**Flying-car demonstrator: ducted-fan quadcopter**

**Who needs it, and why**
- Teams that present air-taxi ideas at fairs and test fields need a small craft that flies like the real thing.
- Open propellers put hosts and insurers off, so the craft lifts itself on ducted fans.

**What it must do**
- Hover for at least 3.5 minutes with a mock cabin and no other payload.
- Give 100 N of full thrust, summed over the fans.
- Turn on the spot, and accelerate forward and sideways at 0.3 g, with the cabin level.
- Survive a flat touchdown at 1 m/s on a hard floor.

**Limits**
- Take-off mass: 7 kg at most.
- Size: it travels assembled in a case of 600 x 600 x 320 mm inside.
- Power: 22.2 V nominal, 2.5 kW in hover.
- Use: dry air, light wind, 5 to 35 °C.

**Must fit**
- Our six-cell lithium chargers, with XT90 power plugs and seven-pole balance plugs. Packs are charged off the craft.

**Safety and service**
- No blade can be touched from the side.
- One switch disables all propulsion; the packs can also be unplugged by hand.
- Packs are changed without tools in two minutes.

**Volume, cost and maker**
- 12 a year.
- Parts and outside work: €4,000 per craft at most. Tooling: €2,000 in all.
- A small prototype workshop builds it. It doesn't cut carbon fibre.

# The design

**What the brief comes down to**

The heavy bought items alone weigh 3.9 kg: fans 1.56, packs 1.35, servos 0.36, speed controllers 0.32, leads 0.35. The mass budget of 5.0 kg is therefore tight, and I size hover for 6.0 kg, which is 59 N. The load cases are 25 N along each fan axis, the pods at full tilt, and the touchdown.

**1. Four 90 mm fans**

Four fans share the 100 N at 25 N each.
- At 36,000 rpm a 90 mm fan takes 0.31 N m, or 1.17 kW at the shaft.
- A 70 mm fan needs about 90/70 of that power for the same thrust, 1.5 kW, from a motor of about half the mass.
- A 120 mm fan weighs about (120/90)³ = 2.4 times as much. That adds 2.1 kg and breaks the 7 kg limit.

I buy the unit whole and balanced: duct, motor, rotor and spinner. Hover takes 15 N and 0.18 N m per fan, against 0.26 N m rated. The peak of 0.31 N m stays under the motor's 0.33.

Each duct gets two finger guards. Without them a finger could reach in over the lip at full tilt, or from below through the outlet, and the motor's end would spin bare. The gaps are 6 mm over the intake, 19 mm from the blades, and 7 mm in the cage below, 20 mm from the motor; ISO 13857 asks for 10 and 20 mm. Together the guards weigh 0.11 kg.

**2. Each pod tilts about its own diagonal**

Fixed fans would lean the whole craft, so the cabin wouldn't stay level. Two fans on a common cross tube give level flight forward but not sideways. One tilt axis per pod, along the craft's diagonal, gives forward, sideways and yaw.
- With all pods at 30°, acceleration is tan 30° x 0.707 / cos 9° = 0.41 g. At 20° it would be 0.26 g, too little.
- Yaw from fan torque is weak: one pair at full and the other stopped gives only 2 x 0.31 = 0.62 N m. Tilting all pods by 5° gives 4 x 15 N x sin 5° x 0.265 m = 1.4 N m.

The arms rise outward by 9°, which costs 1.2% of the lift.

**3. A servo held at both ends**

Fan axis and tilt axis cross, so thrust hardly loads the servo in torque. Even a thrust line 20 mm off gives 25 N x 0.02 m = 0.5 N m, against 1.1 rated and 3.4 at stall.

Bending is the real load: 25 N x 65 mm = 1.6 N m at the servo's front. A single output shaft would carry it alone. I take a dual-shaft servo and bring the pod's cradle back over it to a link with a ball bearing on the rear stub. The two supports stand about 52 mm apart, so the bearing takes 1.6 N m / 0.052 m = 31 N. The gyroscopic moment of the spinning fan as it tilts comes on top, and has yet to be worked out.

The servo stands between two separate 2 mm aluminium angles. Slots in the arm with 0.8 mm of play take up the scatter of the servo's length and of the bends.

**4. Pod radius 265 mm**

From the fan axis inward come the half duct, horn, servo and bearing: 119 mm in a row. Then the body begins, about 145 mm from the middle. This sets the radius, and 375 mm between neighbouring fans.

**5. A shallow box for a body**

Each arm brings 25 N x 129 mm = 3.2 N m to its outer screws. A single plate would have to bend. Two plates 36 mm apart take it as about 90 N each, in their own plane.
- Main plate 3 mm, top plate and deck 2 mm, all phenolic laminate. It insulates, and the shop can cut it.
- Arms of PA12: a 7 mm floor between 4 mm cheeks, with six inserts and two locating pegs.
- Faceted side panels with 1.5 mm walls close the box.

**6. Packs on a hung tray**

Two 4.5 Ah packs lie on a tray under six 140 mm rods. Packs of 5 Ah would add 0.15 kg, and with it 0.1 kW in hover. The rods leave 83 mm over the packs, so a hand reaches the straps. A foot stands beside each rod, which keeps the landing load's path short.

I estimate 2.2 to 2.9 kN in a 1 m/s touchdown, with 290 to 390 MPa at the ends of the tray's slots. 6061 yields at about 276 MPa, so the tray is 2 mm 7075, at about 500.

**7. Power and wiring**

Four controllers limited to 65 A draw 260 A in bursts, 130 A per pack. Each pack has an anti-spark plug for 90 A, 180 A in bursts, and a 125 A fuse. Two stacked copper plates distribute the current.

Each controller rides on its pod, so the three motor leads don't flex; only the supply pair, the throttle lead and the servo's lead do. That loom passes the top plate where the tilt axis crosses it, so tilting twists it and hardly changes its length. A saddle on the pod holds it.

The arming switch cuts all throttle signals and servo supplies. The compass stands on a mast, 68 mm above the deck. The pack leads lie plus, minus, minus, plus, so that their fields largely cancel there.

**Making, at 12 a year**

The tooling limit rules out moulds.
- *Routed laminate:* main plate, top plate, deck. Inner corners are rounded for the cutter.
- *Sintered PA12:* arms, cradles, finger guards, panels, saddles, fences, insulators, cord grip, cockpit, vented cover. Hollows stay open so that powder gets out.
- *Laser-cut:* tray, tumbled to round the edges that the straps run over; brackets, then bent; copper bus plates, with clinch nuts.
- *Sawn or turned 6061:* rods, spacers, mast and its sockets.
- *Milled 6061:* idler links, for their bearing seats.
- *Printed resin:* the dome, for a smooth skin.
- *Cut foam rubber:* the pads under the packs.
- *Bought:* fan units, servos, controllers, packs, avionics, fuses, bearings and fasteners. The side boards are etched and assembled.

**Assembly and service**

1. Fit inserts and clinch nuts. Screw arms, panels, spacers and rods to the main plate.
2. Fit cord grip, fuse posts and current sensor, then the bus. Its pack leads lie over the grip and one rod screw, so those go first.
3. Fit side boards and harness. Close with the top plate.
4. Build each tilt unit aside and screw it on from below. Slide in the fan unit and set on its two finger guards; four ear screws hold all three, so a fan changes without opening the tilt joint.
5. Tie on the controllers and plug their looms in through the hatch.
6. Lower the deck with its avionics, plug in from above, then fit cover and mast.
7. Fit tray and packs. Test the failsafe, then hover on a tether.

**Check against the brief**

- Hover time: to be tested; 80% of 9 Ah at 115 A is 3.8 minutes, which leaves 7% for the drag of the finger guards.
- Thrust 100 N: to be measured with the finger guards, and in bursts only, as 130 A per pack is more than its plug carries for long. Bare fans give 4 x 26 N = 104 N, so the guards may cost 4%; their bars cover about a sixth of the outlet and may well cost more. If they do, thrust and hover time call for slimmer bars or a wider cage. Of 100 N, 99 N act upright, 1.7 times the weight at 6.0 kg.
- Level acceleration 0.3 g: met by calculation, 0.41 g at 17 N per fan on average.
- Turning on the spot: met by tilt, with 1.4 N m at 5°.
- Touchdown: to be tested, sideways drift above all, as the rods have no bracing. Their bending in such a landing, and the pull of the pods on arms and servos, must be worked out first; rods that would bend need cross-braces.
- Mass 7 kg: to be weighed. The 5.0 kg budget leaves only 1.1 kg beside the heavy bought items, so I expect about 6.0 kg.
- Case: met. Under 530 mm over the motor leads and about 287 mm high, both at full tilt, against 600 and 320 mm.
- Hover power: 4 x 0.18 N m x 2,930 rad/s = 2.1 kW at the shafts, and 115 A x 22.2 V = 2.55 kW from the packs, at 6.0 kg. The smaller packs save 0.15 kg and the finger guards take back 0.11, which gives 2.55 kW x (5.96 / 6.0)^1.5 = 2.52 kW. That is over the 2.5 kW: missed by 1%, and by more with the guards' drag. Hover power must be measured with guards and controller fuses fitted, and what is over must be saved in the craft's mass.
- Dry air: met, and needed, as nothing is sealed. Light wind and 5 to 35 °C: to be tested.
- Chargers: met by the packs' plugs, XT90 and seven-pole, on six cells.
- Blades: met from the side, with the pods level and at full tilt: duct and lip reach about 16 mm over the blades, the motor leads leave gaps under 3 mm in the duct's slot, and the finger guards close the ducts above and below. The fans can still draw in hair and loose clothes, so people must keep clear.
- Switch: one switch cuts all four throttle signals; that the controllers then stop the fans is to be tested.
- Unplugging: met, as each pack's plug hangs outside at the tail.
- Pack change: no tools; the time is to be tested.
- Cost: not costed. Sintering without moulds, phenolic plates and complete bought fans serve it. Quotes are needed before release, against €4,000 for parts and outside work and €2,000 for tooling.
- Workshop: no carbon fibre to cut, met, as no piece is made of it.

Weak spots: one stopped fan brings the craft down, so it flies behind a net; over open ground it may fly only once the width to be cleared has been worked out. The controllers have no fuses of their own: each needs one at the bus that carries 65 A and blows before its supply pair overheats. Their places have to be worked out, as each pod's minus lead drops where a fuse post would stand. The packs have no protection circuit: the flight controller is set to land at 3.5 V a cell, or once 7.2 Ah are drawn, and each craft comes with a fireproof box to charge them in.

The model that follows has no controller fuses yet. These, the excess hover power and the calculations, quotes and tests still open hold up its release.

design.py (build123d, millimetres) builds the pieces and their assembly, and ends with product, the parts list, where each made piece names the folder of its shop programs. Its other words: bodies: what moves as one, the first standing still; joins: how the copies of a body hold; joints: a tree, each at 0 in the pose drawn; cables: drawn only; order: each copy with the way it comes from, and how far; show: about six seconds of the product at work; yearly: how many are made in a year; spec: the ratings, loads, sizes and flows of such a product; drives: what moves each axis; balances: it walks, flies, swims or balances. Part 1 of 3:

FILE: design.py
"""The nose points to -x."""

import math

from build123d import *


# ---------------------------------------------------------------- fastenings
M3, M3_CLEAR, M3_CORE = 3, 3.4, 2.5
M4, M5, LUG_PLAY = 4, 5, 0.3
CLINCH = {M3: (4.2, 6.3, 1.5), M4: (5.4, 7.9, 2), M5: (6.4, 8.7, 2)}  # hole, body and height of a self-clinching nut
INSERT_D, INSERT_L, INSERT_HOLE = 4, 5, 7.5
PEG_D, PEG_H = 3, 2.5  # locates a printed piece in an M3 clearance hole of the plate
DOWEL_D, DOWEL_L, DOWEL_SEAT, DOWEL_HOLE = 2.5, 5, 2.48, 2.6
WAVE_WASHER_D, WAVE_WASHER_T = 10, 0.5
TAPPING_D, TAPPING_L, TAPPING_PILOT = 2.9, 9.5, 2.3
NUT_AF, NUT_H = 5.5, 4
CAP_SEAT_D = 6.2
TAP_RUNOUT = 1.5  # drilled deeper than a blind thread
LEAD_IN, EDGE = 0.5, 0.3
GAP = 0.2  # play on each side of a printed piece, and its glue line

# ---------------------------------------------------------------- tray, rods and packs
FOOT_D, FOOT_H, FOOT_X, FOOT_Y, MIDDLE_FOOT_X = 12, 4, 46, 111, 59  # one beside each rod
DECK_T, TRAY_T, TOP_T, MAIN_T = 2, 2, 2, 3
TRAY = (90, 48, 53, 127)  # an octagon's two corners: x, y at the end, x, y at the side
CORNER_R = 3
ROD_D, ROD_L, ROD_X, ROD_Y, ROD_THREAD = 6, 140, 48, 122, 10
PACK_L, PACK_W, PACK_H, PACK_R, PACK_BEVEL = 172, 54, 54, 4, 11
PACK_X, PACK_Y, PACK_LEAD_Z = -66, 43, 24
BUMPER_T = 4
PAD_L, PAD_W, PAD_T, PAD_X = 130, 44, 3, 5
STRAP_W, STRAP_T, STRAP_XS, STRAP_OUT_Y = 25, 1.5, (22, -10), 84
STRAP_SLOT_L, STRAP_SLOT_W = 30, 4
TRAY_SLOTS = ((STRAP_OUT_Y + STRAP_SLOT_W / 2, 88, STRAP_SLOT_W), (102, 68, 6))  # y, length, width
TRAY_WINDOW_X, TRAY_WINDOW, TRAY_MIDDLE = 31, (50, 34), (72, 14)  # under and between the packs
FENCE_L, FENCE_W, FENCE_H, FENCE_TOP_W, FENCE_PEG_X = 22, 11, 14, 3, 7  # behind the strap
TRAY_Z = FOOT_H
ROD_Z = TRAY_Z + TRAY_T
PACK_Z = ROD_Z + PAD_T

# ---------------------------------------------------------------- body
BODY_H, CREASE_H, PANEL_T = 36, 17, 1.5
MAIN_PLATE, TOP_PLATE, DECK = (137, 67, 67, 137), (140, 66, 66, 140), (116, 40, 50, 106)
FACETS = ((0, 139, 68), (CREASE_H, 150, 70), (BODY_H, 141, 67))  # height, reach and half side of the shell
SEAM = 0.2
PANEL_SCREW_XS, PANEL_SCREW_Y, PANEL_POST_D = (4.5, 53), 131, 7
PANEL_PEG_XS, PEG_PAD_W, PEG_PAD_H = (11.5, 46), 6, 2
HATCH, HATCH_R = (86, 56, 44, 98), 8
VENT_L, VENT_W = 66, 52
WINDOW_ROOT, WINDOW_TIP, WINDOW_W, SPOKE_W = 70, 106, 24, 11  # lighten the main plate on both sides of each diagonal
END_WINDOW_X, END_WINDOW_Y, END_WINDOW = 113, 38, (20, 40)  # and at nose and tail
SPACER_X, SPACER_Y = 95, 30
PORT_Y, PORT_H, PORT_X, PORT_D, PORT_BORE, PORT_RIM = 21, 19, 140, 16, 13, 20  # lead ports in the tail
DECK_WAYS = ((-14, 16, 40), (28, 20, 44), (65, 26, 46))  # the cable way and the vents in the deck: x, length, width
MAIN_Z = ROD_Z + ROD_L
FLOOR_Z = MAIN_Z + MAIN_T
TOP_Z = FLOOR_Z + BODY_H
DECK_Z = TOP_Z + TOP_T
CABIN_Z = DECK_Z + DECK_T

# ---------------------------------------------------------------- arms
CORNERS = {"rear right": 45, "front right": 135, "front left": 225, "rear left": 315}
POD_R, POD_Z, CANT = 265, 211, 9  # where tilt and fan axes cross, and how the arm rises
TILT = 30
ARM_W, ARM_FLOOR_T, ARM_CHEEK_T, ARM_TIP_X = 46, 7, 4, -63
ARM_TOE_R, ARM_WALL_R, ARM_HEEL_R, ARM_BROW_R = 110, 142, 145, 152
ARM_SCREW_RS, ARM_SCREW_Y, ARM_POST_D, ARM_TOE_H = (116, 136), 18, 10, 9
ARM_RIM, ARM_RECESS = 4, 2.5
ARM_PEG_R, ARM_SLOT_PLAY = 126, 0.8
ARM_AIR_W, ARM_AIR_H, ARM_POCKET_W, ARM_POCKET_Y = 22, 20, 8, 15
SLEEVE_R, SLEEVE_D, SLEEVE_T, SLEEVE_H = 122, 17, 0.8, 39  # its foot stands where the tilt axis crosses the top plate
SLEEVE_CUFF_D, SLEEVE_CUFF_H = 12.5, 4
LOOM_HOLE, LOOM_BORE, LOOM_RIM = 19, 16, 22  # its grommet

# ---------------------------------------------------------------- tilt joint (x along the tilt axis, z along the fan axis)
SERVO_FRONT, SERVO_L, SERVO_W, SERVO_TOP, SERVO_H = -65, 46, 26, 14, 50
SERVO_REAR = SERVO_FRONT - SERVO_L
SERVO_MID = SERVO_FRONT - SERVO_L / 2
SERVO_SCREW_D, SERVO_SCREW_Y, SERVO_SCREW_ZS = 2.5, 6, (-19, -29)
SERVO_LEAD_X, SERVO_BOOT_D, SERVO_BOOT_H = -101, 5, 2
SPLINE_D, SPLINE_L = 6, 8
HORN_D, HORN_T, HORN_PCD, HORN_PILOT_D, HORN_PILOT_L = 24, 4, 16, 8, 1.5
BRACKET_T, BRACKET_W, BRACKET_BEND_R, BRACKET_TOP, BRACKET_BASE = 2, 21, 2, -14, -41
BRACKET_FOOT = 18
CLINCH_X, CLINCH_Y, CLINCH_HOLE, BRACKET_GRIP = 15, 5, CLINCH[M3][0], 4
BEARING_BORE, BEARING_D, BEARING_W, BEARING_RING = 5, 13, 4, 7.6  # ball bearing 695
BEARING_SEAT = BEARING_D - 0.01  # N7; the lip and the idler screw keep the bearing in
LINK_W, LINK_T, LINK_BOSS_D, LINK_LIP, LINK_LIP_D, LINK_SCREW_Y = 20, 3, 20, 1, 11, 5
LINK_X = -114
IDLER_X = LINK_X - LINK_LIP
CRADLE_R, CRADLE_H, CRADLE_BACK_R, CRADLE_FLANGE_T = 59, 28, 51, 4
CRADLE_SKIN = 2
CRADLE_POCKETS = ((16, 49, -12, 9), (60, 22, -5, 5), (22, 60, 15, 29))  # angle from the horn, span, bottom and top
HORN_GRIP, GROOVE_FLARE, GROOVE_FLARE_L = 6, 1.2, 14
EAR_SLIT_X = -17
SHELF_TOP, SHELF_T, SHELF_W, SHELF_KNEE = 35, 8, 34, 13
SHELF_CORE_Y, SHELF_CORE_W, SHELF_CORE_END = 8, 13, -104  # two hollows in the shelf
LINK_SCREW_Z = SHELF_TOP - SHELF_T / 2
SADDLE_X, SADDLE_T, SADDLE_BOTTOM, SADDLE_WEB = LINK_X - LINK_T, 3, 24, 3.6
SLEEVE_TIE_H, SLEEVE_TIE_REACH = 33, 13
ESC_FRONT, ESC_L, ESC_W, ESC_BASE_H, ESC_STAGE_H = -59, 62, 34, 13, 10
ESC_LEAD_Z, ESC_PHASE_X, ESC_PHASE_Z = 49, -66, 46
CAPACITOR_D, CAPACITOR_L, CAPACITOR_Y, CAPACITOR_Z = 11, 7, 11, 46
TIE_X, TIE_W, TIE_T, TIE_HEAD = -93, 4.8, 1.2, (6.8, 6, 3)

# ---------------------------------------------------------------- fan unit, bought whole and balanced
FAN_D, TIP_CLEARANCE = 90, 0.4
BORE_R, DUCT_R, DUCT_BOTTOM, DUCT_TOP = FAN_D / 2 + TIP_CLEARANCE, 47, -26, 39
RIB_ZS, RIB_H, RIB_R = (-9, 12, 33), 2, 48
SPIGOT_R, SPIGOT_H = 46.4, 4
LIP_R, LIP_TOP, LIP_T = 54.5, 51, 1.6
EAR_T, EAR_Y, EAR_Z = 3.5, 54.5, 9
LEAD_SLOT_W, LEAD_SLOT_H, LEAD_SLOT_Z, PHASE_PITCH = 7, 20, 2, 5.5
VANES, VANE_T, VANE_BOTTOM = 7, 1.8, -16
TUBE_R, TUBE_T, TUBE_BOTTOM, MOUNT_Z, MOUNT_T, MOUNT_R = 24, 1.5, -16, 10, 3, 21
MOTOR_PCD, MOTOR_PILOT_D, COOLING_D, COOLING_R = 25, 19, 6, 16
MOTOR_D, MOTOR_BASE_T, BELL_TOP, BELL_H, BELL_HUB_D, BELL_HUB_H = 43, 7, -36, 9, 18, 5
STACK_D, STACK_L, STATOR_TEETH, MAGNETS = 35, 32, 12, 8
SHAFT_TAIL_D, SHAFT_BOTTOM = 5, -54
# On this shaft and its two 688 ball bearings the first whirl speed lies above 55,000 rpm.
SHAFT_D, SHAFT_TOP, MOTOR_BEARING_D, MOTOR_BEARING_W, MOTOR_BEARING_RING = 8, 33, 16, 5, 10.6
ADAPTER_Z, ADAPTER_AF, ADAPTER_HEX_H, ADAPTER_PIN_D, ADAPTER_STUD_D, ADAPTER_TOP = 15.5, 14, 11, 12, 8, 49
COLLET_SLIT, KEY_H = 0.8, 4
HUB_R, HUB_TOP_R, HUB_BOTTOM, HUB_TOP, HUB_WALL, HUB_BOSS_D, HUB_RIB = 22, 20, 15, 38, 2, 19, 1.2
# Pitched for its motor: 26 N at 36,000 rpm takes 0.31 N m and 65 A; hover, 15 N at 28,000 rpm, takes 0.18 N m.
BLADES, BLADE_Z = 12, 26.5
BLADE_SECTIONS = ((16, 22, 52, 3.2), (32, 24, 31, 1.6), (46, 24, 21, 1))  # radius, chord, pitch angle, thickness
BLADE_CAMBER, BLADE_EDGE = 0.8, 0.6
SPINNER_H, SPINNER_TIP_R = 27, 3.5
SPINNER_T, SPINNER_BOSS_D = 1.2, 13

# ---------------------------------------------------------------- finger guards
GUARD_T, GUARD_BAR, GUARD_BAR_H, GUARD_SPOKES = 3, 1.2, 3, 10  # the tabs under the ear screws, and the bars
INTAKE_GAP, INTAKE_RINGS, INTAKE_HUB_R, INTAKE_RIM_W, INTAKE_RISE = 6, 5, 10, 4, 17  # rises over the spinner
OUTLET_GAP, OUTLET_RINGS, OUTLET_TOP, OUTLET_BOTTOM = 7, 2, -16, -68
OUTLET_WINDOWS = (30, 7, -62, -29)  # count, width, bottom and top

# ---------------------------------------------------------------- cabin (z from the deck)
CABIN_W, CABIN_WALL, SILL_H, SILL_W = 72, 2, 6, 8
COVER_FRONT, COVER_REAR, COVER_SIDE_H, COVER_H = -25, 85, 30, 42
HUMP = ((COVER_SIDE_H, -25, 10, 72), (41, -25, 9, 66), (54, -23, -2, 48))  # height, front, rear, width
HUMP_SLOPE = 10
LOUVRES, LOUVRE_X, LOUVRE_PITCH, LOUVRE_W, LOUVRE_SPINE = 11, 12.5, 6.7, 3.2, 4
KEEL_H = 9  # under the louvres' spine
COVER_SCREW_XS, COVER_SCREW_H = (9, 76), 4.5
CABIN_SCREW_XS, CABIN_SCREW_Y, CABIN_POST_D, CABIN_POST_H = (-48, 62), 29.5, 8, 11
ARCH_W, ARCH_H = 36, 24  # way from cockpit to cover
COLLAR_X, COLLAR_Z, COLLAR_LEAN, COLLAR_R, COLLAR_H, NECK_R = -73, 58, 12, 30, 5, 27.5
SKIRT_X = -65
SHOULDERS = ((-40, 35, 38.5), (-28, 34, 41), (-16, 30.5, 41.5), (-6, 24, 36))  # height from the collar, half width, rear
GILL_XS, GILL_W, GILL_H, GILL_DROP, GILL_LEAN = (-62, -54, -46, -38), 4, 28, 24, 15
NOTCH_X, NOTCH_W, NOTCH_H = -38, 4, 7
DOME_R, DOME_T, DOME_SKIRT = 26, 1.5, 3
MAST_X, MAST_D, MAST_BORE, MAST_H = 103, 8, 6, 68
SOCKET_FLANGE_D, SOCKET_FLANGE_T, SOCKET_D, SOCKET_H, SOCKET_DEPTH = 24, 3, 14, 20, 12
MAST_DOWEL_X, MAST_PIN_L, MAST_PIN_HOLE = -9.5, 10, 3.1  # keep the compass pointing to the nose
MAST_PIN_Z = SOCKET_H - SOCKET_DEPTH / 2
PUCK_D, PUCK_H, PUCK_LAMP, PUCK_LAMP_ANGLE = 56, 16, (2, 3, 5), 245
PUCK_WAY_Y, PUCK_WAY_H, PUCK_WAY_D, PUCK_SLOT_W = -9, 9, 6, 5.6  # its lead's way through the cover's back

# ---------------------------------------------------------------- electrics
BUS_D, BUS_T, BUS_PCD, BUS_KEY, BUS_BOLT_X = 66, 1.5, 52, 16, 4
BUS_PACK_ANGLE, BUS_BLOCK, BUS_FOOT_H, BUS_GAP, BUS_CAP_H = 18, 26, 6, 11, 2
BUS_KEY_CLIP, BUS_PEG_Y, BUS_FLAT_X, MINUS_TOE_IN = 4, 5, -25, 12
FUSE_L, FUSE_PITCH, FUSE_BLADE_W, FUSE_BLADE_T, FUSE_BODY = 41, 30, 11, 1, (15, 12, 8)  # MIDI, ISO 8820-5 SF30
POST_D, POST_AF, POST_INSERT_D, POST_INSERT_L, POST_INSERT_PROUD, M5_CLEAR = 14, 15, 10, 8, 0.5, 5.5
BOARD_FUSE, BOARD_FUSE_Y = (7, 22, 14), 60
LUG_T, LUG_WALL, LUG_RIM, LUG_NECK, LUG_L = 1, 0.8, 2.5, 8, 17
SUPPLY_DROP_RS, SUPPLY_BULLET_R, LEAD_TIE_R = ((47, 62), (51, 66)), 83, 96
PACK_WIRE, POD_WIRE, PHASE_WIRE, BOARD_WIRE, SIGNAL_WIRE, LOOM_WIRE = 6, 4.5, 4, 2.5, 2.4, 3.4
BOARD_L, BOARD_W, BOARD_T, BOARD_Y, BOARD_LIFT, BOARD_HOLE_X, BOARD_HOLE_Y, BOARD_HOLE_D = 84, 60, 1.6, 86, 8, 38, 26, 3.2
SOCKETS = {"supply": (38, 2), "servo a": (22, -16), "servo b": (-22, -16), "throttle a": (36, -13), "throttle b": (-36, -13),
           "controller": (-21, -25), "arming": (14, -25), "sensor": (25, -25)}
SOCKET_TOP, SUPPLY_TOP, LOOM_Z, UPPER_LOOM_Z, SUPPLY_LOOM_Z = 6, 10.5, 178, 181, 184
XT30_PLUG, XT30_PITCH = (5.2, 10.2, 7), 5  # what stands above its socket
PLUG_L, PLUG_T, PLUG_DEPTH, LOOM_PLUG_W, SIGNAL_PLUG_W = 7, 3, 4, 9, 5  # JST SH, eight and four poles
SENSOR_X, SENSOR_L, SENSOR_W, SENSOR_H, SENSOR_FOOT_T, SENSOR_SCREW_Y = 72, 14, 38, 20, 4, 25
SENSOR_PLUG_H = 13
GRIP_X, GRIP_L, GRIP_FLOOR, GRIP_FOOT_H, GRIP_SCREW_X, GRIP_PEG_X = 109, 9, 2, 7, 8, 13
FC_X, FC_L, FC_W, FC_H, FC_BOARD_T, FC_PATTERN = 28, 54, 38, 10, 2, 30.5
FC_PORT_H, FC_LOOM_Y, FC_SIGNAL_Y = 7, 12.5, 4
DAMPER_D, DAMPER_H = 8, 8
RECEIVER_X, RECEIVER, RADIO_PORT_H = -66, (40, 24, 10), 6
RADIO, RADIO_NOSE, AERIAL_X, SMA_D, SMA_HOLE = (52, 28, 11), 6, -116, 6.35, 6.5
SWITCH_Y, SWITCH_D, SWITCH_L, SWITCH_WELL_D = 41, 6, 16, 15
BUS_ZS = (FLOOR_Z + BUS_FOOT_H, FLOOR_Z + BUS_FOOT_H + BUS_T + BUS_GAP)  # minus below, plus and its fuses above
MINUS_Z, PLUS_Z = (z + BUS_T for z in BUS_ZS)  # their top faces
BOARD_Z = FLOOR_Z + BOARD_LIFT

# ---------------------------------------------------------------- hanging parts
AERIAL_D, AERIAL_L, AERIAL_KNEE, AERIAL_LEAN = 7.5, 38, 18, 12
XT90_W, XT90_T, XT90_L, XT90_PITCH = 21, 11, 27, 11
XT90_PLACES = (((226, -30, 98), 78, 25), ((208, 15, 99), 33, 30))  # middle, rise and roll of each pair
PHASE_LOOPS = ((80, 22), (66, -14), (76, 10), (70, 12))  # how far out and how high each pod's leads pass its ear
PHASE_TURN_X, BULLET_D, BULLET_L, BULLET_PITCH = 64, 4.8, 18, 6
PACK_DROOPS = (((214, -26, 163),), ((232, 18, 158),))  # where each pair of leads hangs above its plug
PACK_SAGS = (((134, -42, 52), (180, -38, 48)), ((138, 35, 40),))  # and below it
BALANCE_PLUG = (20, 8, 5)
BALANCE_PLACES = (((146, -54, 32), 55), ((134, 56, 40), 20))  # middle and droop

LOW = (Align.CENTER, Align.CENTER, Align.MIN)
HIGH = (Align.CENTER, Align.CENTER, Align.MAX)
UP, DOWN = (0, 0, 1), (0, 0, -1)
CANTED = Pos(POD_R, 0, POD_Z) * Rot(0, -CANT, 0)


# ================================================================ patterns
def four(x, y, dx=0):
    """The corners of a rectangle about (dx, 0)."""
    return [(dx + i * x, j * y) for i in (1, -1) for j in (1, -1)]


def turned(point, angle):
    c, s = math.cos(math.radians(angle)), math.sin(math.radians(angle))
    return (point[0] * c - point[1] * s, point[0] * s + point[1] * c)


def octagon(end_x, end_y, side_x, side_y):
    half = [(end_x, -end_y), (end_x, end_y), (side_x, side_y), (-side_x, side_y)]
    return half + [(-x, -y) for x, y in half]


def canted(x, z):
    """A point of the pod's section, as the arm's own x and z."""
    across, up = turned((x, z), CANT)
    return (POD_R + across, POD_Z - FLOOR_Z + up)


ROD_SPOTS = [(x, y) for y in (-ROD_Y, 0, ROD_Y) for x in (-ROD_X, ROD_X)]
PANEL_SPOTS = [turned((side * x, PANEL_SCREW_Y), a) for a in (0, 90, 180, 270) for side in (1, -1) for x in PANEL_SCREW_XS]
PANEL_PEG_SPOTS = [turned((side * x, PANEL_SCREW_Y), a) for a in (0, 90, 180, 270) for side in (1, -1) for x in PANEL_PEG_XS]
FOOT_SPOTS = [*four(FOOT_X, FOOT_Y), (MIDDLE_FOOT_X, 0), (-MIDDLE_FOOT_X, 0)]
FENCE_PEG_SPOTS = [(side * FENCE_PEG_X, PACK_Y + PACK_W / 2 + FENCE_W / 2) for side in (1, -1)]
STRAP_PLACES = [Pos(x, 0, 0) * Rot(0, 0, a) for x, a in zip(STRAP_XS, (180, 0))]
ARM_PEG_SPOTS = [(ARM_PEG_R, side * (ARM_W - ARM_CHEEK_T) / 2) for side in (1, -1)]
ARM_FOOT_SPOTS = [(r, y) for r in ARM_SCREW_RS for y in (ARM_SCREW_Y, -ARM_SCREW_Y)]
ARM_HEAD_SPOTS = ARM_FOOT_SPOTS[2:]
SPACER_SPOTS = four(SPACER_X, SPACER_Y)
BOARD_SPOTS = [turned((x, BOARD_Y + y), a) for a in (0, 180) for x, y in four(BOARD_HOLE_X, BOARD_HOLE_Y)]
BUS_BOLT_SPOTS = [(BUS_BOLT_X, 0), (-BUS_BOLT_X, 0)]
BUS_PEG_SPOTS = [(0, BUS_PEG_Y), (BUS_BOLT_X, -BUS_PEG_Y)]  # they fit one way only
SENSOR_SPOTS = [(SENSOR_X, SENSOR_SCREW_Y), (SENSOR_X, -SENSOR_SCREW_Y)]
GRIP_SPOTS = [(GRIP_X + GRIP_SCREW_X, 0), (GRIP_X - GRIP_SCREW_X, 0)]
GRIP_PEG_SPOTS = [(GRIP_X + GRIP_PEG_X, 0), (GRIP_X - GRIP_PEG_X, 0)]
CABIN_SPOTS = [(x, y) for x in CABIN_SCREW_XS for y in (CABIN_SCREW_Y, -CABIN_SCREW_Y)]
DAMPER_SPOTS = four(FC_PATTERN / 2, FC_PATTERN / 2, FC_X)
CLINCH_SPOTS = four(CLINCH_X, CLINCH_Y, SERVO_MID)
SERVO_SPOTS = [(y, z) for z in SERVO_SCREW_ZS for y in (SERVO_SCREW_Y, -SERVO_SCREW_Y)]
HORN_SPOTS = [turned((HORN_PCD / 2, 0), a) for a in (45, 135, 225, 315)]
MOTOR_SPOTS = [turned((MOTOR_PCD / 2, 0), a) for a in (45, 135, 225, 315)]
EAR_SPOTS = four(EAR_Y, EAR_Z)
LINK_SPOTS = [(LINK_SCREW_Y, LINK_SCREW_Z), (-LINK_SCREW_Y, LINK_SCREW_Z)]
POD_LUGS, BOARD_LUGS, PACK_LUGS = tuple(CORNERS.values()), (90, 270), (-BUS_PACK_ANGLE, BUS_PACK_ANGLE)
BUS_SPOTS = {size: [turned((BUS_PCD / 2, 0), a) for a in angles] for size, angles in ((M4, POD_LUGS + BOARD_LUGS), (M5, PACK_LUGS))}
POST_SPOTS = [turned((BUS_PCD / 2 + FUSE_PITCH, 0), a) for a in PACK_LUGS]
POST_TOP = PLUS_Z + FUSE_BLADE_T


def lug_z(seat_z, wire):
    """Height of a lead's axis in its lug."""
    return seat_z + wire / 2 + LUG_WALL + GAP / 2


GRIP_Z = lug_z(MINUS_Z, PACK_WIRE)
GRIP_YS = ((PACK_WIRE + GAP) / 2, 3 * (PACK_WIRE + GAP) / 2)  # a pack's minus and plus lead
GRIP_W = 2 * GRIP_YS[1] + PACK_WIRE
POD_PAIR = (POD_WIRE + EDGE) / 2  # half the pitch of a pod's supply pair in its sleeve


def on_arms(spots):
    return [turned(p, a) for a in CORNERS.values() for p in spots]


def half_section(points):
    """A turned piece's section from (radius, z) corners."""
    with BuildSketch(Plane.XZ) as section:
        Polygon(*points, align=None)
    return section.sketch


def outline_on(plane, points, radius=0):
    with BuildSketch(plane) as outline:
        Polygon(*points, align=None)
        if radius:
            fillet(outline.vertices(), radius)
    return outline.sketch


# ================================================================ plates
def make_main_plate():
    with BuildPart() as plate:
        extrude(outline_on(Plane.XY, octagon(*MAIN_PLATE), CORNER_R), MAIN_T)
        with BuildSketch():
            with Locations((0, BOARD_Y), (0, -BOARD_Y)):
                RectangleRounded(VENT_L, VENT_W, HATCH_R)  # cooling air for the boards
            with Locations(*four(END_WINDOW_X, END_WINDOW_Y)):
                RectangleRounded(*END_WINDOW, HATCH_R)
            for side in (1, -1):
                window = [(WINDOW_ROOT, side * SPOKE_W / 2), (WINDOW_TIP, side * SPOKE_W / 2), (WINDOW_TIP, side * (SPOKE_W / 2 + WINDOW_W)), (WINDOW_ROOT + WINDOW_W, side * (SPOKE_W / 2 + WINDOW_W))]
                with PolarLocations(0, len(CORNERS), 45):
                    add(outline_on(Plane.XY, window[::side], CORNER_R))
            with Locations(*ROD_SPOTS, *PANEL_SPOTS, *on_arms(ARM_FOOT_SPOTS), *SPACER_SPOTS, *BOARD_SPOTS, *BUS_BOLT_SPOTS, *SENSOR_SPOTS, *GRIP_SPOTS,
                           *PANEL_PEG_SPOTS, *on_arms(ARM_PEG_SPOTS), *BUS_PEG_SPOTS, *GRIP_PEG_SPOTS):
                Circle(M3_CLEAR / 2)
            with Locations(*POST_SPOTS):
                Circle(M5_CLEAR / 2)
            with Locations((AERIAL_X, 0)):
                Circle(SMA_HOLE / 2)  # SMA bulkhead, 1/4-36
        extrude(amount=MAIN_T, mode=Mode.SUBTRACT)
    return plate.part


def make_top_plate():
    with BuildPart() as plate:
        extrude(outline_on(Plane.XY, octagon(*TOP_PLATE), CORNER_R), TOP_T)
        extrude(outline_on(Plane.XY, octagon(*HATCH), HATCH_R), TOP_T, mode=Mode.SUBTRACT)
        with BuildSketch():
            with Locations(*PANEL_SPOTS, *on_arms(ARM_HEAD_SPOTS), *SPACER_SPOTS):
                Circle(M3_CLEAR / 2)
            with Locations(*on_arms([(SLEEVE_R, 0)])):
                Circle(LOOM_HOLE / 2)
            with Locations((MAST_X, 0)):
                Circle(CAP_SEAT_D / 2)  # room for the head of the mast screw
        extrude(amount=TOP_T, mode=Mode.SUBTRACT)
    return plate.part


def make_deck():
    with BuildPart() as deck:
        extrude(outline_on(Plane.XY, octagon(*DECK), CORNER_R), DECK_T)
        with BuildSketch():
            for x, length, width in DECK_WAYS:
                with Locations((x, 0)):
                    RectangleRounded(length, width, CORNER_R)
            with Locations(*SPACER_SPOTS, *CABIN_SPOTS, *DAMPER_SPOTS, (MAST_X, 0)):
                Circle(M3_CLEAR / 2)
            with Locations((MAST_X + MAST_DOWEL_X, 0)):
                Circle(DOWEL_HOLE / 2)
        extrude(amount=DECK_T, mode=Mode.SUBTRACT)
    return deck.part


def make_tray():
    with BuildPart() as tray:
        extrude(outline_on(Plane.XY, octagon(*TRAY), CORNER_R), TRAY_T)
        with BuildSketch():
            for y, length, width in TRAY_SLOTS:
                with Locations((0, y), (0, -y)):
                    SlotOverall(length, width)
            with Locations(*four(TRAY_WINDOW_X, PACK_Y)):
                RectangleRounded(*TRAY_WINDOW, HATCH_R)
            SlotOverall(*TRAY_MIDDLE)
            with Locations(*STRAP_PLACES):
                with Locations((0, PACK_Y - PACK_W / 2 - STRAP_SLOT_W / 2)):
                    SlotOverall(STRAP_SLOT_L, STRAP_SLOT_W)
                with Locations(*FENCE_PEG_SPOTS):
                    Circle(M3_CLEAR / 2)
            with Locations(*ROD_SPOTS):
                Circle(M3_CLEAR / 2)
        extrude(amount=TRAY_T, mode=Mode.SUBTRACT)
    return tray.part


def peg(height=PEG_H):
    """Hangs from z = 0, with a lead-in."""
    with BuildPart() as pin:
        Cylinder(PEG_D / 2, height, align=HIGH)
        chamfer(pin.edges().sort_by(Axis.Z)[0], LEAD_IN)
    return pin.part


def make_pack_fence():
    """Stands against the outer side of a pack on the +y side, where the strap stands off."""
    side = PACK_Y + PACK_W / 2
    with BuildPart() as fence:
        section = [(side, 0), (side + FENCE_W, 0), (side + FENCE_W, CORNER_R), (side + FENCE_TOP_W, FENCE_H), (side + 1, FENCE_H), (side, FENCE_H - 2)]
        extrude(outline_on(Plane.YZ, section), FENCE_L / 2, both=True)
        chamfer(fence.faces().filter_by(Plane.XZ).sort_by(Axis.Y)[0].edges().filter_by(Axis.Z), LEAD_IN)
        with Locations(*FENCE_PEG_SPOTS):
            add(peg(TRAY_T - GAP))
    return fence.part


def pillar(length):
    """A round pillar, tapped M3 at both ends."""
    with BuildPart() as rod:
        Cylinder(ROD_D / 2, length, align=LOW)
        chamfer(rod.edges().filter_by(GeomType.CIRCLE), EDGE)
        with Locations(Plane.XY.offset(length), -Plane.XY):
            CounterBoreHole(M3_CORE / 2, M3 / 2, ROD_THREAD, ROD_THREAD + TAP_RUNOUT)
    return rod.part


def make_rod():
    return pillar(ROD_L)


def make_deck_spacer():
    return pillar(BODY_H)


# ================================================================ shell and arms
def shell_rows(inset):
    return [outline_on(Plane.XY.offset(z), octagon(reach - inset, half - 0.4 * inset, half - 0.4 * inset, reach - inset)) for z, reach, half in FACETS]


def shell_panel(hands, wells=()):
    """The faceted wall of the +x side, from its middle seam (one hand) or right across (both) to the arms. Wells are sunk seats: y, hole, diameter."""
    far = 2 * ARM_HEEL_R
    corners = [turned((r, -ARM_W / 2 - GAP), 45) for r in (ARM_TOE_R, far)]
    sides = [[(x, hand * y) for x, y in corners] for hand in hands]
    other = sides[1] if len(hands) == 2 else [(x, hands[0] * SEAM / 2) for x, y in corners]
    posts = [(PANEL_SCREW_Y, hand * y) for hand in hands for y in PANEL_SCREW_XS]
    pegs = [(PANEL_SCREW_Y, hand * y) for hand in hands for y in PANEL_PEG_XS]
    with BuildPart() as panel:
        loft(shell_rows(0), ruled=True)
        loft(shell_rows(PANEL_T), ruled=True, mode=Mode.SUBTRACT)
        with BuildSketch():
            with Locations(*posts):
                Circle(PANEL_POST_D / 2)
                Rectangle(far / 8, PANEL_T, align=(Align.MIN, Align.CENTER))
        extrude(amount=BODY_H)
        with BuildSketch():
            for (x, post_y), (_, peg_y) in zip(posts, pegs):
                SlotCenterPoint((x, (post_y + peg_y) / 2), (x, peg_y), PEG_PAD_W)
        extrude(amount=PEG_PAD_H)
        for y, _, well in wells:
            with Locations(Pos(PORT_X, y, PORT_H) * Rot(0, 90, 0)):
                Cylinder(well / 2 + PANEL_T, far / 8, align=LOW)
        loft(shell_rows(0), ruled=True, mode=Mode.INTERSECT)
        extrude(outline_on(Plane.XY, sides[0] + other[::-1]), BODY_H, dir=UP, mode=Mode.INTERSECT)
        with Locations(*pegs):
            add(peg())
        with Locations(*[Pos(x, y, BODY_H) for x, y in posts], *[Pos(x, y) * Rot(180, 0, 0) for x, y in posts]):
            CounterSinkHole(TAPPING_PILOT / 2, TAPPING_PILOT / 2 + LEAD_IN, BODY_H / 2, 90)
        for y, hole, well in wells:
            with Locations(Pos(FACETS[1][1], y, PORT_H) * Rot(0, 90, 0)):
                CounterBoreHole(hole / 2, well / 2, FACETS[1][1] - PORT_X - PANEL_T, FACETS[1][1] - PORT_X)
    return panel.part


def make_side_panel_a():
    return shell_panel((1,))


def make_side_panel_b():
    return shell_panel((-1,))


def make_tail_panel():
    """Carries the ports of the pack leads, and the arming switch."""
    ports = [(y, PORT_D, PORT_RIM + 2) for y in (PORT_Y, -PORT_Y)]
    return shell_panel((1, -1), [*ports, (SWITCH_Y, SWITCH_D + 2 * GAP, SWITCH_WELL_D)])


def make_arm():
    """Stands between the plates and carries the servo on a floor that rises outward."""
    pod = Plane(Pos(0, 0, -FLOOR_Z) * CANTED)
    under = BRACKET_BASE - ARM_FLOOR_T
    tip_low, tip_high, cheek_tip = canted(ARM_TIP_X, under), canted(ARM_TIP_X, BRACKET_BASE), canted(ARM_TIP_X, BRACKET_BASE + 3)
    rise = math.tan(math.radians(CANT))
    heel = [(ARM_HEEL_R, 0), (ARM_HEEL_R, -MAIN_T), (tip_low[0] - (tip_low[1] + MAIN_T) / rise, -MAIN_T), tip_low]
    floor_root = (ARM_HEEL_R, tip_high[1] - (tip_high[0] - ARM_HEEL_R) * rise)
    web = [(ARM_TOE_R, 0), *heel, cheek_tip, (ARM_BROW_R, BODY_H), (ARM_SCREW_RS[1], BODY_H), (ARM_TOE_R, ARM_TOE_H)]
    recess = [(ARM_BROW_R + ARM_RIM, floor_root[1] + 1), (tip_high[0] - 2.5 * ARM_RIM, tip_high[1] - 1), (ARM_BROW_R + ARM_RIM, BODY_H - 2 * ARM_RIM)]
    with BuildPart() as arm:
        floor = [(ARM_WALL_R, 0), *heel, tip_high, floor_root, (ARM_HEEL_R, BODY_H), (ARM_WALL_R, BODY_H)]
        extrude(outline_on(Plane.XZ, floor), ARM_W / 2, both=True)
        for side in (1, -1):
            face = Plane.XZ.offset(side * ARM_W / 2)
            extrude(outline_on(face, web), ARM_CHEEK_T, dir=(0, side, 0))
            extrude(outline_on(face, recess, 1), ARM_RECESS, dir=(0, side, 0), mode=Mode.SUBTRACT)
        for spots, height in ((ARM_FOOT_SPOTS[:2], ARM_TOE_H), (ARM_HEAD_SPOTS, BODY_H)):
            with BuildSketch():
                with Locations(*spots):
                    RectangleRounded(ARM_POST_D + 2, ARM_POST_D, 1)
            extrude(amount=height)
        with BuildSketch(pod.offset(BRACKET_BASE)):  # ribs that locate the servo brackets
            with Locations(*[(SERVO_MID, side * (BRACKET_W / 2 + GAP + 1)) for side in (1, -1)]):
                Rectangle(SERVO_L - 10, 2)
        extrude(amount=BRACKET_T, taper=10)
        with BuildSketch(pod.offset(under)):  # lightening pockets
            with Locations((SERVO_MID + 2, ARM_POCKET_Y), (SERVO_MID + 2, -ARM_POCKET_Y)):
                RectangleRounded(SERVO_L - 8, ARM_POCKET_W, 2)
            with Locations((SERVO_MID, 0)):
                RectangleRounded(CLINCH_X + 2, 2 * ARM_POCKET_Y - ARM_POCKET_W - 6, 2)
        extrude(amount=ARM_FLOOR_T - CORNER_R, mode=Mode.SUBTRACT)
        with BuildSketch(Plane.YZ.offset(ARM_WALL_R)):  # lets cooling air into the body
            with Locations((0, BODY_H / 2)):
                RectangleRounded(ARM_AIR_W, ARM_AIR_H, CORNER_R)
        extrude(amount=ARM_HEEL_R - ARM_WALL_R, mode=Mode.SUBTRACT)
        for width, depth in ((M3_CLEAR, ARM_FLOOR_T), (CAP_SEAT_D, ARM_FLOOR_T - BRACKET_GRIP)):
            with BuildSketch(pod.offset(under)):  # slots take up the scatter of the servo's length and of the bends
                with Locations(*CLINCH_SPOTS):
                    SlotOverall(width + ARM_SLOT_PLAY, width)
            extrude(amount=depth, mode=Mode.SUBTRACT)
        with Locations(*ARM_PEG_SPOTS):
            add(peg())
        with Locations(*[Pos(x, y) * Rot(180, 0, 0) for x, y in ARM_FOOT_SPOTS], *[Pos(x, y, BODY_H) for x, y in ARM_HEAD_SPOTS]):
            Hole(INSERT_D / 2, INSERT_HOLE)
    return arm.part


# ================================================================ tilt joint
def make_servo_bracket():
    """An angle that lies on the servo's front face; a second one, turned round, lies on its rear face."""
    with BuildPart() as bracket:
        for grow, mode in ((BRACKET_T, Mode.ADD), (0, Mode.SUBTRACT)):
            with BuildSketch(Plane.XZ) as side:
                with Locations((SERVO_FRONT + grow, BRACKET_BASE + BRACKET_T - grow)):
                    Rectangle(BRACKET_FOOT + grow, BRACKET_TOP - BRACKET_BASE, align=(Align.MAX, Align.MIN))
                fillet(side.vertices().group_by(Axis.Y)[0].sort_by(Axis.X)[-1], BRACKET_BEND_R + grow)
            extrude(amount=BRACKET_W / 2, both=True, mode=mode)
        fillet(bracket.edges().filter_by(Axis.X).group_by(Axis.Z)[-1] + bracket.edges().filter_by(Axis.Z).group_by(Axis.X)[0], CORNER_R)
        with Locations(*[(x, y, BRACKET_BASE + BRACKET_T) for x, y in CLINCH_SPOTS[:2]]):
            Hole(CLINCH_HOLE / 2, BRACKET_T)
        with Locations(Plane.YZ.offset(SERVO_FRONT + BRACKET_T)):
            with Locations(*SERVO_SPOTS):
                Hole(SERVO_SCREW_D / 2 + GAP, BRACKET_T)
    return bracket.part


def make_idler_link():
    """Lies flat: z = 0 is the face against the shelf, y points to the shelf."""
    with BuildPart() as link:
        with BuildSketch() as plate:
            Rectangle(LINK_W, SHELF_TOP, align=(Align.CENTER, Align.MIN))
            fillet(plate.vertices().group_by(Axis.Y)[-1], CORNER_R)
        extrude(amount=LINK_T)
        Cylinder(LINK_BOSS_D / 2, LINK_LIP + BEARING_W, align=LOW)
        with Locations((0, 0, LINK_LIP + BEARING_W)):
            CounterBoreHole(LINK_LIP_D / 2, BEARING_SEAT / 2, BEARING_W)
        chamfer(link.edges().filter_by(GeomType.CIRCLE).group_by(Axis.Z)[-1].sort_by(SortBy.RADIUS)[0], EDGE)
        with Locations(*[(y, z, LINK_T) for y, z in LINK_SPOTS]):
            Hole(M3_CLEAR / 2)
    return link.part


def make_cradle():
    """Half a ring round the duct, bolted to the horn, with a shelf that reaches back over the servo."""
    low, seat = -CRADLE_H / 2, DUCT_R + GAP
    knee_x, under = -CRADLE_BACK_R - 3, SHELF_TOP - SHELF_T
    with BuildPart() as cradle:
        section = [(seat, low), (CRADLE_R, low), (CRADLE_R, -low), (CRADLE_BACK_R, -low), (CRADLE_BACK_R, SHELF_TOP), (seat, SHELF_TOP)]
        revolve(half_section(section), Axis.Z)
        split(bisect_by=Plane.YZ, keep=Keep.BOTTOM)
        with Locations((0, 0, low)):
            Box(CRADLE_FLANGE_T, 2 * CRADLE_R - 1, SHELF_TOP - low, align=(Align.MAX, Align.CENTER, Align.MIN))
        with BuildSketch(Plane.YZ.offset(-CRADLE_R)):
            Circle(HORN_D / 2)
        extrude(amount=HORN_GRIP)
        with BuildSketch(Plane.XZ):
            with BuildLine():
                Polyline((knee_x - SHELF_KNEE, under), (LINK_X, under), (LINK_X, SHELF_TOP), (-BORE_R, SHELF_TOP), (-BORE_R, under - SHELF_KNEE), (knee_x, under - SHELF_KNEE))
                RadiusArc((knee_x, under - SHELF_KNEE), (knee_x - SHELF_KNEE, under), -SHELF_KNEE)
            make_face()
        extrude(amount=SHELF_W / 2, both=True)
        Cylinder(seat, 4 * SHELF_TOP, mode=Mode.SUBTRACT)
        with Locations(*[(0, 0, z) for z in RIB_ZS[:2]]):  # grooves that take the duct's ribs
            Cylinder(RIB_R + GAP, RIB_H + 2 * GAP, mode=Mode.SUBTRACT)
        with Locations((0, 0, RIB_ZS[2] - RIB_H / 2 - GAP)):
            Cylinder(RIB_R + GAP, SHELF_T, align=LOW, mode=Mode.SUBTRACT)
        with BuildPart(mode=Mode.SUBTRACT):  # the grooves' mouths flare up and down
            groove, flare = RIB_H / 2 + GAP, RIB_H / 2 + GAP + GROOVE_FLARE
            for z in RIB_ZS:
                extrude(outline_on(Plane.XZ, [(0, z - flare), (0, z + flare), (-GROOVE_FLARE_L, z + groove), (-GROOVE_FLARE_L, z - groove)]), CRADLE_R, both=True)
            Cylinder(RIB_R + GAP, 4 * SHELF_TOP, mode=Mode.INTERSECT)
        with BuildSketch(Plane.YZ.offset(SHELF_CORE_END)):
            with Locations((SHELF_CORE_Y, LINK_SCREW_Z), (-SHELF_CORE_Y, LINK_SCREW_Z)):
                RectangleRounded(SHELF_CORE_W, SHELF_T - 2 * CRADLE_SKIN, 1.5)
        extrude(amount=-SHELF_CORE_END, mode=Mode.SUBTRACT)
        for start, span, floor, roof in CRADLE_POCKETS:
            back = (CRADLE_R if roof < -low else CRADLE_BACK_R) - CRADLE_SKIN
            pocket = half_section([(BORE_R, floor), (back, floor), (back, roof), (BORE_R, roof)])
            for angle in (180 + start, 180 - start - span):
                revolve(pocket.rotate(Axis.Z, angle), Axis.Z, span, mode=Mode.SUBTRACT)
        mouth = [(0, seat + LEAD_IN), (-2 * LEAD_IN, seat - LEAD_IN), (-2 * LEAD_IN, LEAD_IN - seat), (0, -seat - LEAD_IN)]
        extrude(outline_on(Plane.XY, mouth), SHELF_TOP, both=True, mode=Mode.SUBTRACT)
        with Locations(Plane.YZ.offset(-BORE_R)):
            with Locations(*HORN_SPOTS):
                CounterBoreHole(M3_CLEAR / 2, CAP_SEAT_D / 2, CRADLE_R - HORN_GRIP - BORE_R, CRADLE_R - BORE_R)
        with Locations(Pos(-CRADLE_R, 0, 0) * Rot(0, -90, 0)):
            CounterSinkHole(HORN_PILOT_D / 2 + GAP, HORN_PILOT_D / 2 + GAP + LEAD_IN, HORN_PILOT_L + LEAD_IN, 90)
        with Locations(*[Pos(LINK_X, y, z) * Rot(0, -90, 0) for y, z in LINK_SPOTS]):
            Hole(INSERT_D / 2, INSERT_HOLE)
        with Locations(Plane.YZ):
            with Locations(*EAR_SPOTS):
                CounterBoreHole(M3_CLEAR / 2, INSERT_D / 2, INSERT_HOLE, -EAR_SLIT_X)
        with BuildSketch(Plane.YZ.offset(EAR_SLIT_X)):  # slits in which the tips of the ear screws show
            with Locations(*four(EAR_Y + INSERT_D / 2, EAR_Z)):
                Rectangle(2 * INSERT_D, INSERT_D)
        extrude(amount=-CRADLE_R / 4, mode=Mode.SUBTRACT)
    return cradle.part


SLEEVE_FOOT = CANTED.inverse() * Pos(SLEEVE_R, 0, DECK_Z)  # in the pod's own axes


def make_loom_saddle():
    """Goes under the link's screws and reaches to the loom, which is tied to it: the leads don't move at the speed controller."""
    reach = SADDLE_X - (SLEEVE_FOOT * Pos(0, 0, SLEEVE_TIE_H)).position.X - SLEEVE_D / 4
    with BuildPart() as saddle:
        with Locations((SADDLE_X, 0, SADDLE_BOTTOM)):
            for size in ((SADDLE_T, LINK_W, SHELF_TOP - SADDLE_BOTTOM), (reach, SLEEVE_D, SADDLE_T), (reach, SADDLE_WEB, SHELF_TOP - SADDLE_BOTTOM)):
                Box(*size, align=(Align.MAX, Align.CENTER, Align.MIN))
        with Locations(SLEEVE_FOOT):
            Cylinder(SLEEVE_D / 2, 2 * SLEEVE_H, align=LOW, mode=Mode.SUBTRACT)
            with Locations((SLEEVE_TIE_REACH, 0, SLEEVE_TIE_H)):
                Box(TIE_T + LEAD_IN, SLEEVE_D, TIE_W + LEAD_IN, align=(Align.MIN, Align.CENTER, Align.CENTER), mode=Mode.SUBTRACT)
        with Locations(*[Pos(SADDLE_X - SADDLE_T, y, z) * Rot(0, -90, 0) for y, z in LINK_SPOTS]):
            Hole(M3_CLEAR / 2, SADDLE_T)
    return saddle.part


# ================================================================ finger guards
def ear_tabs(outline):
    """A guard's two tabs, which go under the ear screws, from the (y, z) corners of the one on the +y side."""
    with BuildPart() as tabs:
        extrude(outline_on(Plane.YZ.offset(EAR_T), outline), GUARD_T, dir=(1, 0, 0))
        mirror(about=Plane.XZ)
        with Locations(Plane.YZ.offset(EAR_T + GUARD_T)):
            with Locations(*EAR_SPOTS):
                Hole(M3_CLEAR / 2, GUARD_T)
    return tabs.part


def guard_radii(hub, gap, count):
    """Where the rings begin, and last the rim."""
    return [hub + gap + k * (gap + GUARD_BAR) for k in range(count + 1)]


def make_intake_guard():
    """Stands on the intake lip and rises over the spinner."""
    *rings, rim = guard_radii(INTAKE_HUB_R, INTAKE_GAP, INTAKE_RINGS)
    top, leg, inner, end = LIP_TOP + GUARD_BAR_H, LIP_R + LEAD_IN, INTAKE_HUB_R - 2, rim + 1

    def height(r):
        return LIP_TOP + LEAD_IN + INTAKE_RISE * (rim - r) / (rim - INTAKE_HUB_R)

    with BuildPart() as spoke:
        section = [(inner, height(inner)), (end, height(end)), (end, height(end) + GUARD_BAR_H), (inner, height(inner) + GUARD_BAR_H)]
        extrude(outline_on(Plane.XZ, section), GUARD_BAR / 2, both=True)
    with BuildPart() as guard:
        add(ear_tabs([(EAR_Y - 4.5, EAR_Z - 5), (CRADLE_R, EAR_Z - 5), (CRADLE_R, top), (rim + 1, top), (rim + 1, LIP_TOP), (leg, LIP_TOP), (leg, EAR_Z + 10), (EAR_Y - 4.5, EAR_Z + 5)]))
        bars = [(r, GUARD_BAR, height(r + GUARD_BAR / 2)) for r in rings]
        for r, width, z in [(0, INTAKE_HUB_R, LIP_TOP + INTAKE_RISE), *bars, (rim, INTAKE_RIM_W, LIP_TOP)]:
            revolve(half_section([(r, z), (r + width, z), (r + width, z + GUARD_BAR_H), (r, z + GUARD_BAR_H)]), Axis.Z)
        with PolarLocations(0, GUARD_SPOKES):
            add(spoke.part)
    return guard.part


def make_outlet_guard():
    """A cage that slides over the foot of the duct and closes below the motor's end."""
    seat = DUCT_R + GAP
    wall, hub = seat + GUARD_BAR, seat - OUTLET_GAP - OUTLET_RINGS * (OUTLET_GAP + GUARD_BAR)
    count, width, low, high = OUTLET_WINDOWS
    with BuildPart() as guard:
        add(ear_tabs([(seat + GAP / 2, high + 1), (CRADLE_R, -EAR_Z - 5), (CRADLE_R, 5 - EAR_Z), (EAR_Y - 4.5, 5 - EAR_Z), (EAR_Y - 4.5, OUTLET_TOP), (seat + GAP / 2, OUTLET_TOP)]))
        revolve(half_section([(seat, OUTLET_BOTTOM), (wall, OUTLET_BOTTOM), (wall, OUTLET_TOP), (seat, OUTLET_TOP)]), Axis.Z)
        with Locations((0, 0, (low + high) / 2)):
            with PolarLocations(seat, count):
                Box(4 * GUARD_BAR, width, high - low, mode=Mode.SUBTRACT)
        with BuildSketch(Plane.XY.offset(OUTLET_BOTTOM)):
            for r in guard_radii(hub, OUTLET_GAP, OUTLET_RINGS)[-2::-1]:
                Circle(r + GUARD_BAR)
                Circle(r, mode=Mode.SUBTRACT)
            Circle(hub)
            with PolarLocations(hub - 1, GUARD_SPOKES):
                Rectangle(seat + GUARD_BAR / 2 - hub + 1, GUARD_BAR, align=(Align.MIN, Align.CENTER))
        extrude(amount=GUARD_BAR_H)
        with Locations((0, 0, OUTLET_BOTTOM + GUARD_BAR)):
            Cylinder(hub - GUARD_BAR, GUARD_BAR_H, align=LOW, mode=Mode.SUBTRACT)
    return guard.part


# ================================================================ bought: fan unit
def stator_vane():
    """Straight, so that one duct suits rotors of both hands."""
    half, nose, tail = VANE_T / 2, MOUNT_Z - VANE_T / 2, VANE_BOTTOM + 1
    with BuildPart() as vane:
        with BuildSketch(Plane.YZ.offset(TUBE_R - 1)):
            with BuildLine():
                Polyline((half, nose), (half, 0), (LEAD_IN, tail), (-LEAD_IN, tail), (-half, 0), (-half, nose))
                ThreePointArc((-half, nose), (0, MOUNT_Z - GAP), (half, nose))
            make_face()
        extrude(amount=BORE_R - TUBE_R + 1.5, dir=(1, 0, 0))
    return vane.part


def make_duct():
    """Shroud, ears, stator vanes and motor tube, moulded in one round the motor mount."""
    mount_top, spigot_top = MOUNT_Z + MOUNT_T, DUCT_TOP + SPIGOT_H
    with BuildPart() as duct:
        ribs = [p for z in RIB_ZS for p in ((DUCT_R, z - RIB_H / 2), (RIB_R, z - RIB_H / 2), (RIB_R, z + RIB_H / 2), (DUCT_R, z + RIB_H / 2))]
        spigot = [(DUCT_R, DUCT_TOP), (SPIGOT_R, DUCT_TOP), (SPIGOT_R, spigot_top - LEAD_IN), (SPIGOT_R - LEAD_IN, spigot_top), (BORE_R, spigot_top)]
        revolve(half_section([(BORE_R, DUCT_BOTTOM), (DUCT_R, DUCT_BOTTOM), *ribs, *spigot]), Axis.Z)
        with BuildSketch(Plane.YZ) as ears:
            with Locations(*[(side * (BORE_R + 1 + CRADLE_R) / 2, -CRADLE_H / 2) for side in (1, -1)]):
                Rectangle(CRADLE_R - BORE_R - 1, SHELF_TOP + CRADLE_H / 2, align=(Align.CENTER, Align.MIN))
            fillet(ears.vertices().filter_by(lambda v: abs(v.X) > EAR_Y), 2)
        extrude(amount=EAR_T)
        inner = TUBE_R - TUBE_T
        tube = [(MOUNT_R, MOUNT_Z), (inner, MOUNT_Z), (inner, TUBE_BOTTOM), (TUBE_R, TUBE_BOTTOM), (TUBE_R, MOUNT_Z), (HUB_R, mount_top), (MOUNT_R, mount_top)]
        revolve(half_section(tube), Axis.Z)
        with PolarLocations(0, VANES, 180):
            add(stator_vane())
        with Locations((TUBE_R, 0, MOUNT_Z)):  # the motor's leads pass this gap
            Box(10, 3 * PHASE_PITCH, MOUNT_Z - TUBE_BOTTOM, align=HIGH, mode=Mode.SUBTRACT)
        with BuildSketch(Plane.YZ.offset(BORE_R - 2)):
            with Locations((0, LEAD_SLOT_Z)):
                SlotOverall(LEAD_SLOT_H, LEAD_SLOT_W, rotation=90)
        extrude(amount=10, mode=Mode.SUBTRACT)
        with Locations(Plane.YZ.offset(EAR_T)):
            with Locations(*EAR_SPOTS):
                Hole(M3_CLEAR / 2, EAR_T)
    return duct.part


def make_motor_mount():
    """Aluminium: it centres the motor, bears its screws and spreads its heat."""
    with BuildPart() as mount:
        with BuildSketch(Plane.XY.offset(MOUNT_Z)):
            Circle(MOUNT_R)
            Circle(MOTOR_PILOT_D / 2, mode=Mode.SUBTRACT)
            with Locations(*MOTOR_SPOTS):
                Circle(M3_CLEAR / 2, mode=Mode.SUBTRACT)
            with PolarLocations(COOLING_R, 4):
                Circle(COOLING_D / 2, mode=Mode.SUBTRACT)
        extrude(amount=MOUNT_T)
    return mount.part


def make_intake_lip():
    throat, socket = DUCT_TOP + SPIGOT_H, SPIGOT_R
    bell = LIP_TOP - throat
    rim = LIP_R - LIP_T / 2
    with BuildPart() as lip:
        with BuildSketch(Plane.XZ):
            with BuildLine():
                Polyline((BORE_R, throat), (socket, throat), (socket, DUCT_TOP), (RIB_R, DUCT_TOP), (RIB_R, LIP_TOP - LIP_T - (rim - RIB_R)))
                RadiusArc((RIB_R, LIP_TOP - LIP_T - (rim - RIB_R)), (rim, LIP_TOP - LIP_T), rim - RIB_R)
                ThreePointArc((rim, LIP_TOP - LIP_T), (LIP_R, LIP_TOP - LIP_T / 2), (rim, LIP_TOP))
                Line((rim, LIP_TOP), (BORE_R + bell, LIP_TOP))
                RadiusArc((BORE_R + bell, LIP_TOP), (BORE_R, throat), -bell)
            make_face()
        revolve(axis=Axis.Z)
    return lip.part


def blade_section(radius, chord, pitch, thickness):
    """A cambered section whose leading edge, at +y, is the higher."""
    half = chord / 2
    with BuildSketch(Plane.YZ.offset(radius)) as foil:
        with BuildSketch(mode=Mode.PRIVATE) as flat:
            with BuildLine():
                back = ThreePointArc((-half, BLADE_EDGE / 2), (0, BLADE_CAMBER + thickness / 2), (half, BLADE_EDGE / 2))
                face = ThreePointArc((-half, -BLADE_EDGE / 2), (0, BLADE_CAMBER - thickness / 2), (half, -BLADE_EDGE / 2))
                Line(back @ 0, face @ 0)
                Line(back @ 1, face @ 1)
            make_face()
        with Locations((0, BLADE_Z)):
            add(flat.sketch, rotation=pitch)
    return foil.sketch


def rotor(clockwise):
    """Moulded in glass-filled nylon; the blades thicken toward the hub, and a rib stands behind each."""
    key_bottom, boss, web = ADAPTER_Z + ADAPTER_HEX_H - KEY_H, HUB_BOSS_D / 2, HUB_TOP - HUB_WALL
    with BuildPart() as blade:
        loft([blade_section(*row) for row in BLADE_SECTIONS])
        with Locations((0, 0, HUB_BOTTOM)):
            Cylinder(FAN_D / 2, HUB_TOP - HUB_BOTTOM, align=LOW, mode=Mode.INTERSECT)
            Cone(HUB_R - 1, HUB_TOP_R - 1, HUB_TOP - HUB_BOTTOM, align=LOW, mode=Mode.SUBTRACT)
        if clockwise:
            mirror(about=Plane.XZ, mode=Mode.REPLACE)
    with BuildPart() as fan:
        hub = [(0, key_bottom), (boss, key_bottom), (boss, web), (HUB_TOP_R - HUB_WALL, web), (HUB_R - HUB_WALL, HUB_BOTTOM), (HUB_R, HUB_BOTTOM), (HUB_TOP_R, HUB_TOP), (0, HUB_TOP)]
        revolve(half_section(hub), Axis.Z)
        with BuildSketch(Plane.XY.offset(key_bottom + 1)):
            with PolarLocations(boss - 1, BLADES):
                Rectangle(HUB_TOP_R - boss + LEAD_IN, HUB_RIB, align=(Align.MIN, Align.CENTER))
        extrude(amount=web - key_bottom - 1)
        with PolarLocations(0, BLADES):
            add(blade.part)
        with BuildSketch(Plane.XY.offset(key_bottom)):
            RegularPolygon(ADAPTER_AF / 2, 6, major_radius=False)
        extrude(amount=KEY_H, mode=Mode.SUBTRACT)
        with Locations((0, 0, HUB_TOP)):
            Hole(ADAPTER_PIN_D / 2)
    return fan.part


def make_rotor_cw():
    return rotor(True)


def make_rotor_ccw():
    return rotor(False)

def make_adapter():
    """An aluminium collet that grips the shaft all round, and drives the rotor by its hexagon; its taper ring is drawn in one with it."""
    neck = MOTOR_BEARING_ZS[1] + MOTOR_BEARING_W
    with BuildPart() as adapter:
        with BuildSketch(Plane.XY.offset(ADAPTER_Z)):
            RegularPolygon(ADAPTER_AF / 2, 6, major_radius=False)
        extrude(amount=ADAPTER_HEX_H)
        for d, bottom, top in ((MOTOR_BEARING_RING, neck, ADAPTER_Z), (ADAPTER_PIN_D, ADAPTER_Z, HUB_TOP - 1), (ADAPTER_STUD_D, ADAPTER_Z, ADAPTER_TOP)):
            with Locations((0, 0, bottom)):
                Cylinder(d / 2, top - bottom, align=LOW)
        with Locations((0, 0, neck)):
            Cylinder(SHAFT_D / 2, SHAFT_TOP + LEAD_IN - neck, align=LOW, mode=Mode.SUBTRACT)
            with PolarLocations(0, 2, angular_range=180):
                Box(2 * ADAPTER_AF, COLLET_SLIT, ADAPTER_HEX_H, align=LOW, mode=Mode.SUBTRACT)
    return adapter.part


def make_spinner():
    """A cone nut that clamps the rotor and draws the collet shut; the clockwise fans have a left-hand thread."""
    slope = math.atan2(SPINNER_H, HUB_TOP_R - SPINNER_TIP_R / 2)
    boss, mouth = SPINNER_BOSS_D / 2, HUB_TOP_R - SPINNER_T / math.sin(slope)
    nose = Vector(0, SPINNER_H - SPINNER_TIP_R)
    blend = nose + Vector(math.sin(slope), math.cos(slope)) * SPINNER_TIP_R
    with BuildPart() as spinner:
        with BuildSketch(Plane.XZ):
            with BuildLine():
                Polyline((0, SPINNER_H), (0, 0), (boss, 0), (boss, (mouth - boss) * math.tan(slope)), (mouth, 0), (HUB_TOP_R, 0), blend)
                RadiusArc(blend, (0, SPINNER_H), -SPINNER_TIP_R)
            make_face()
        revolve(axis=Axis.Z)
        Cylinder(ADAPTER_STUD_D / 2, ADAPTER_TOP - HUB_TOP + 2 * TAP_RUNOUT, align=LOW, mode=Mode.SUBTRACT)
    return spinner.part


# ================================================================ cabin
COLLAR = Plane(Pos(COLLAR_X, 0, COLLAR_Z) * Rot(0, -COLLAR_LEAN, 0))


def round_nosed(plane, half_width, rear, corner=0):
    """Round at -x about the plane's origin, square at the rear."""
    with BuildSketch(plane) as outline:
        with BuildLine():
            Polyline((0, -half_width), (rear, -half_width), (rear, half_width), (0, half_width))
            ThreePointArc((0, half_width), (-half_width, 0), (0, -half_width))
        make_face()
        if corner:
            fillet(outline.vertices().group_by(Axis.X)[-1], corner)
    return outline.sketch
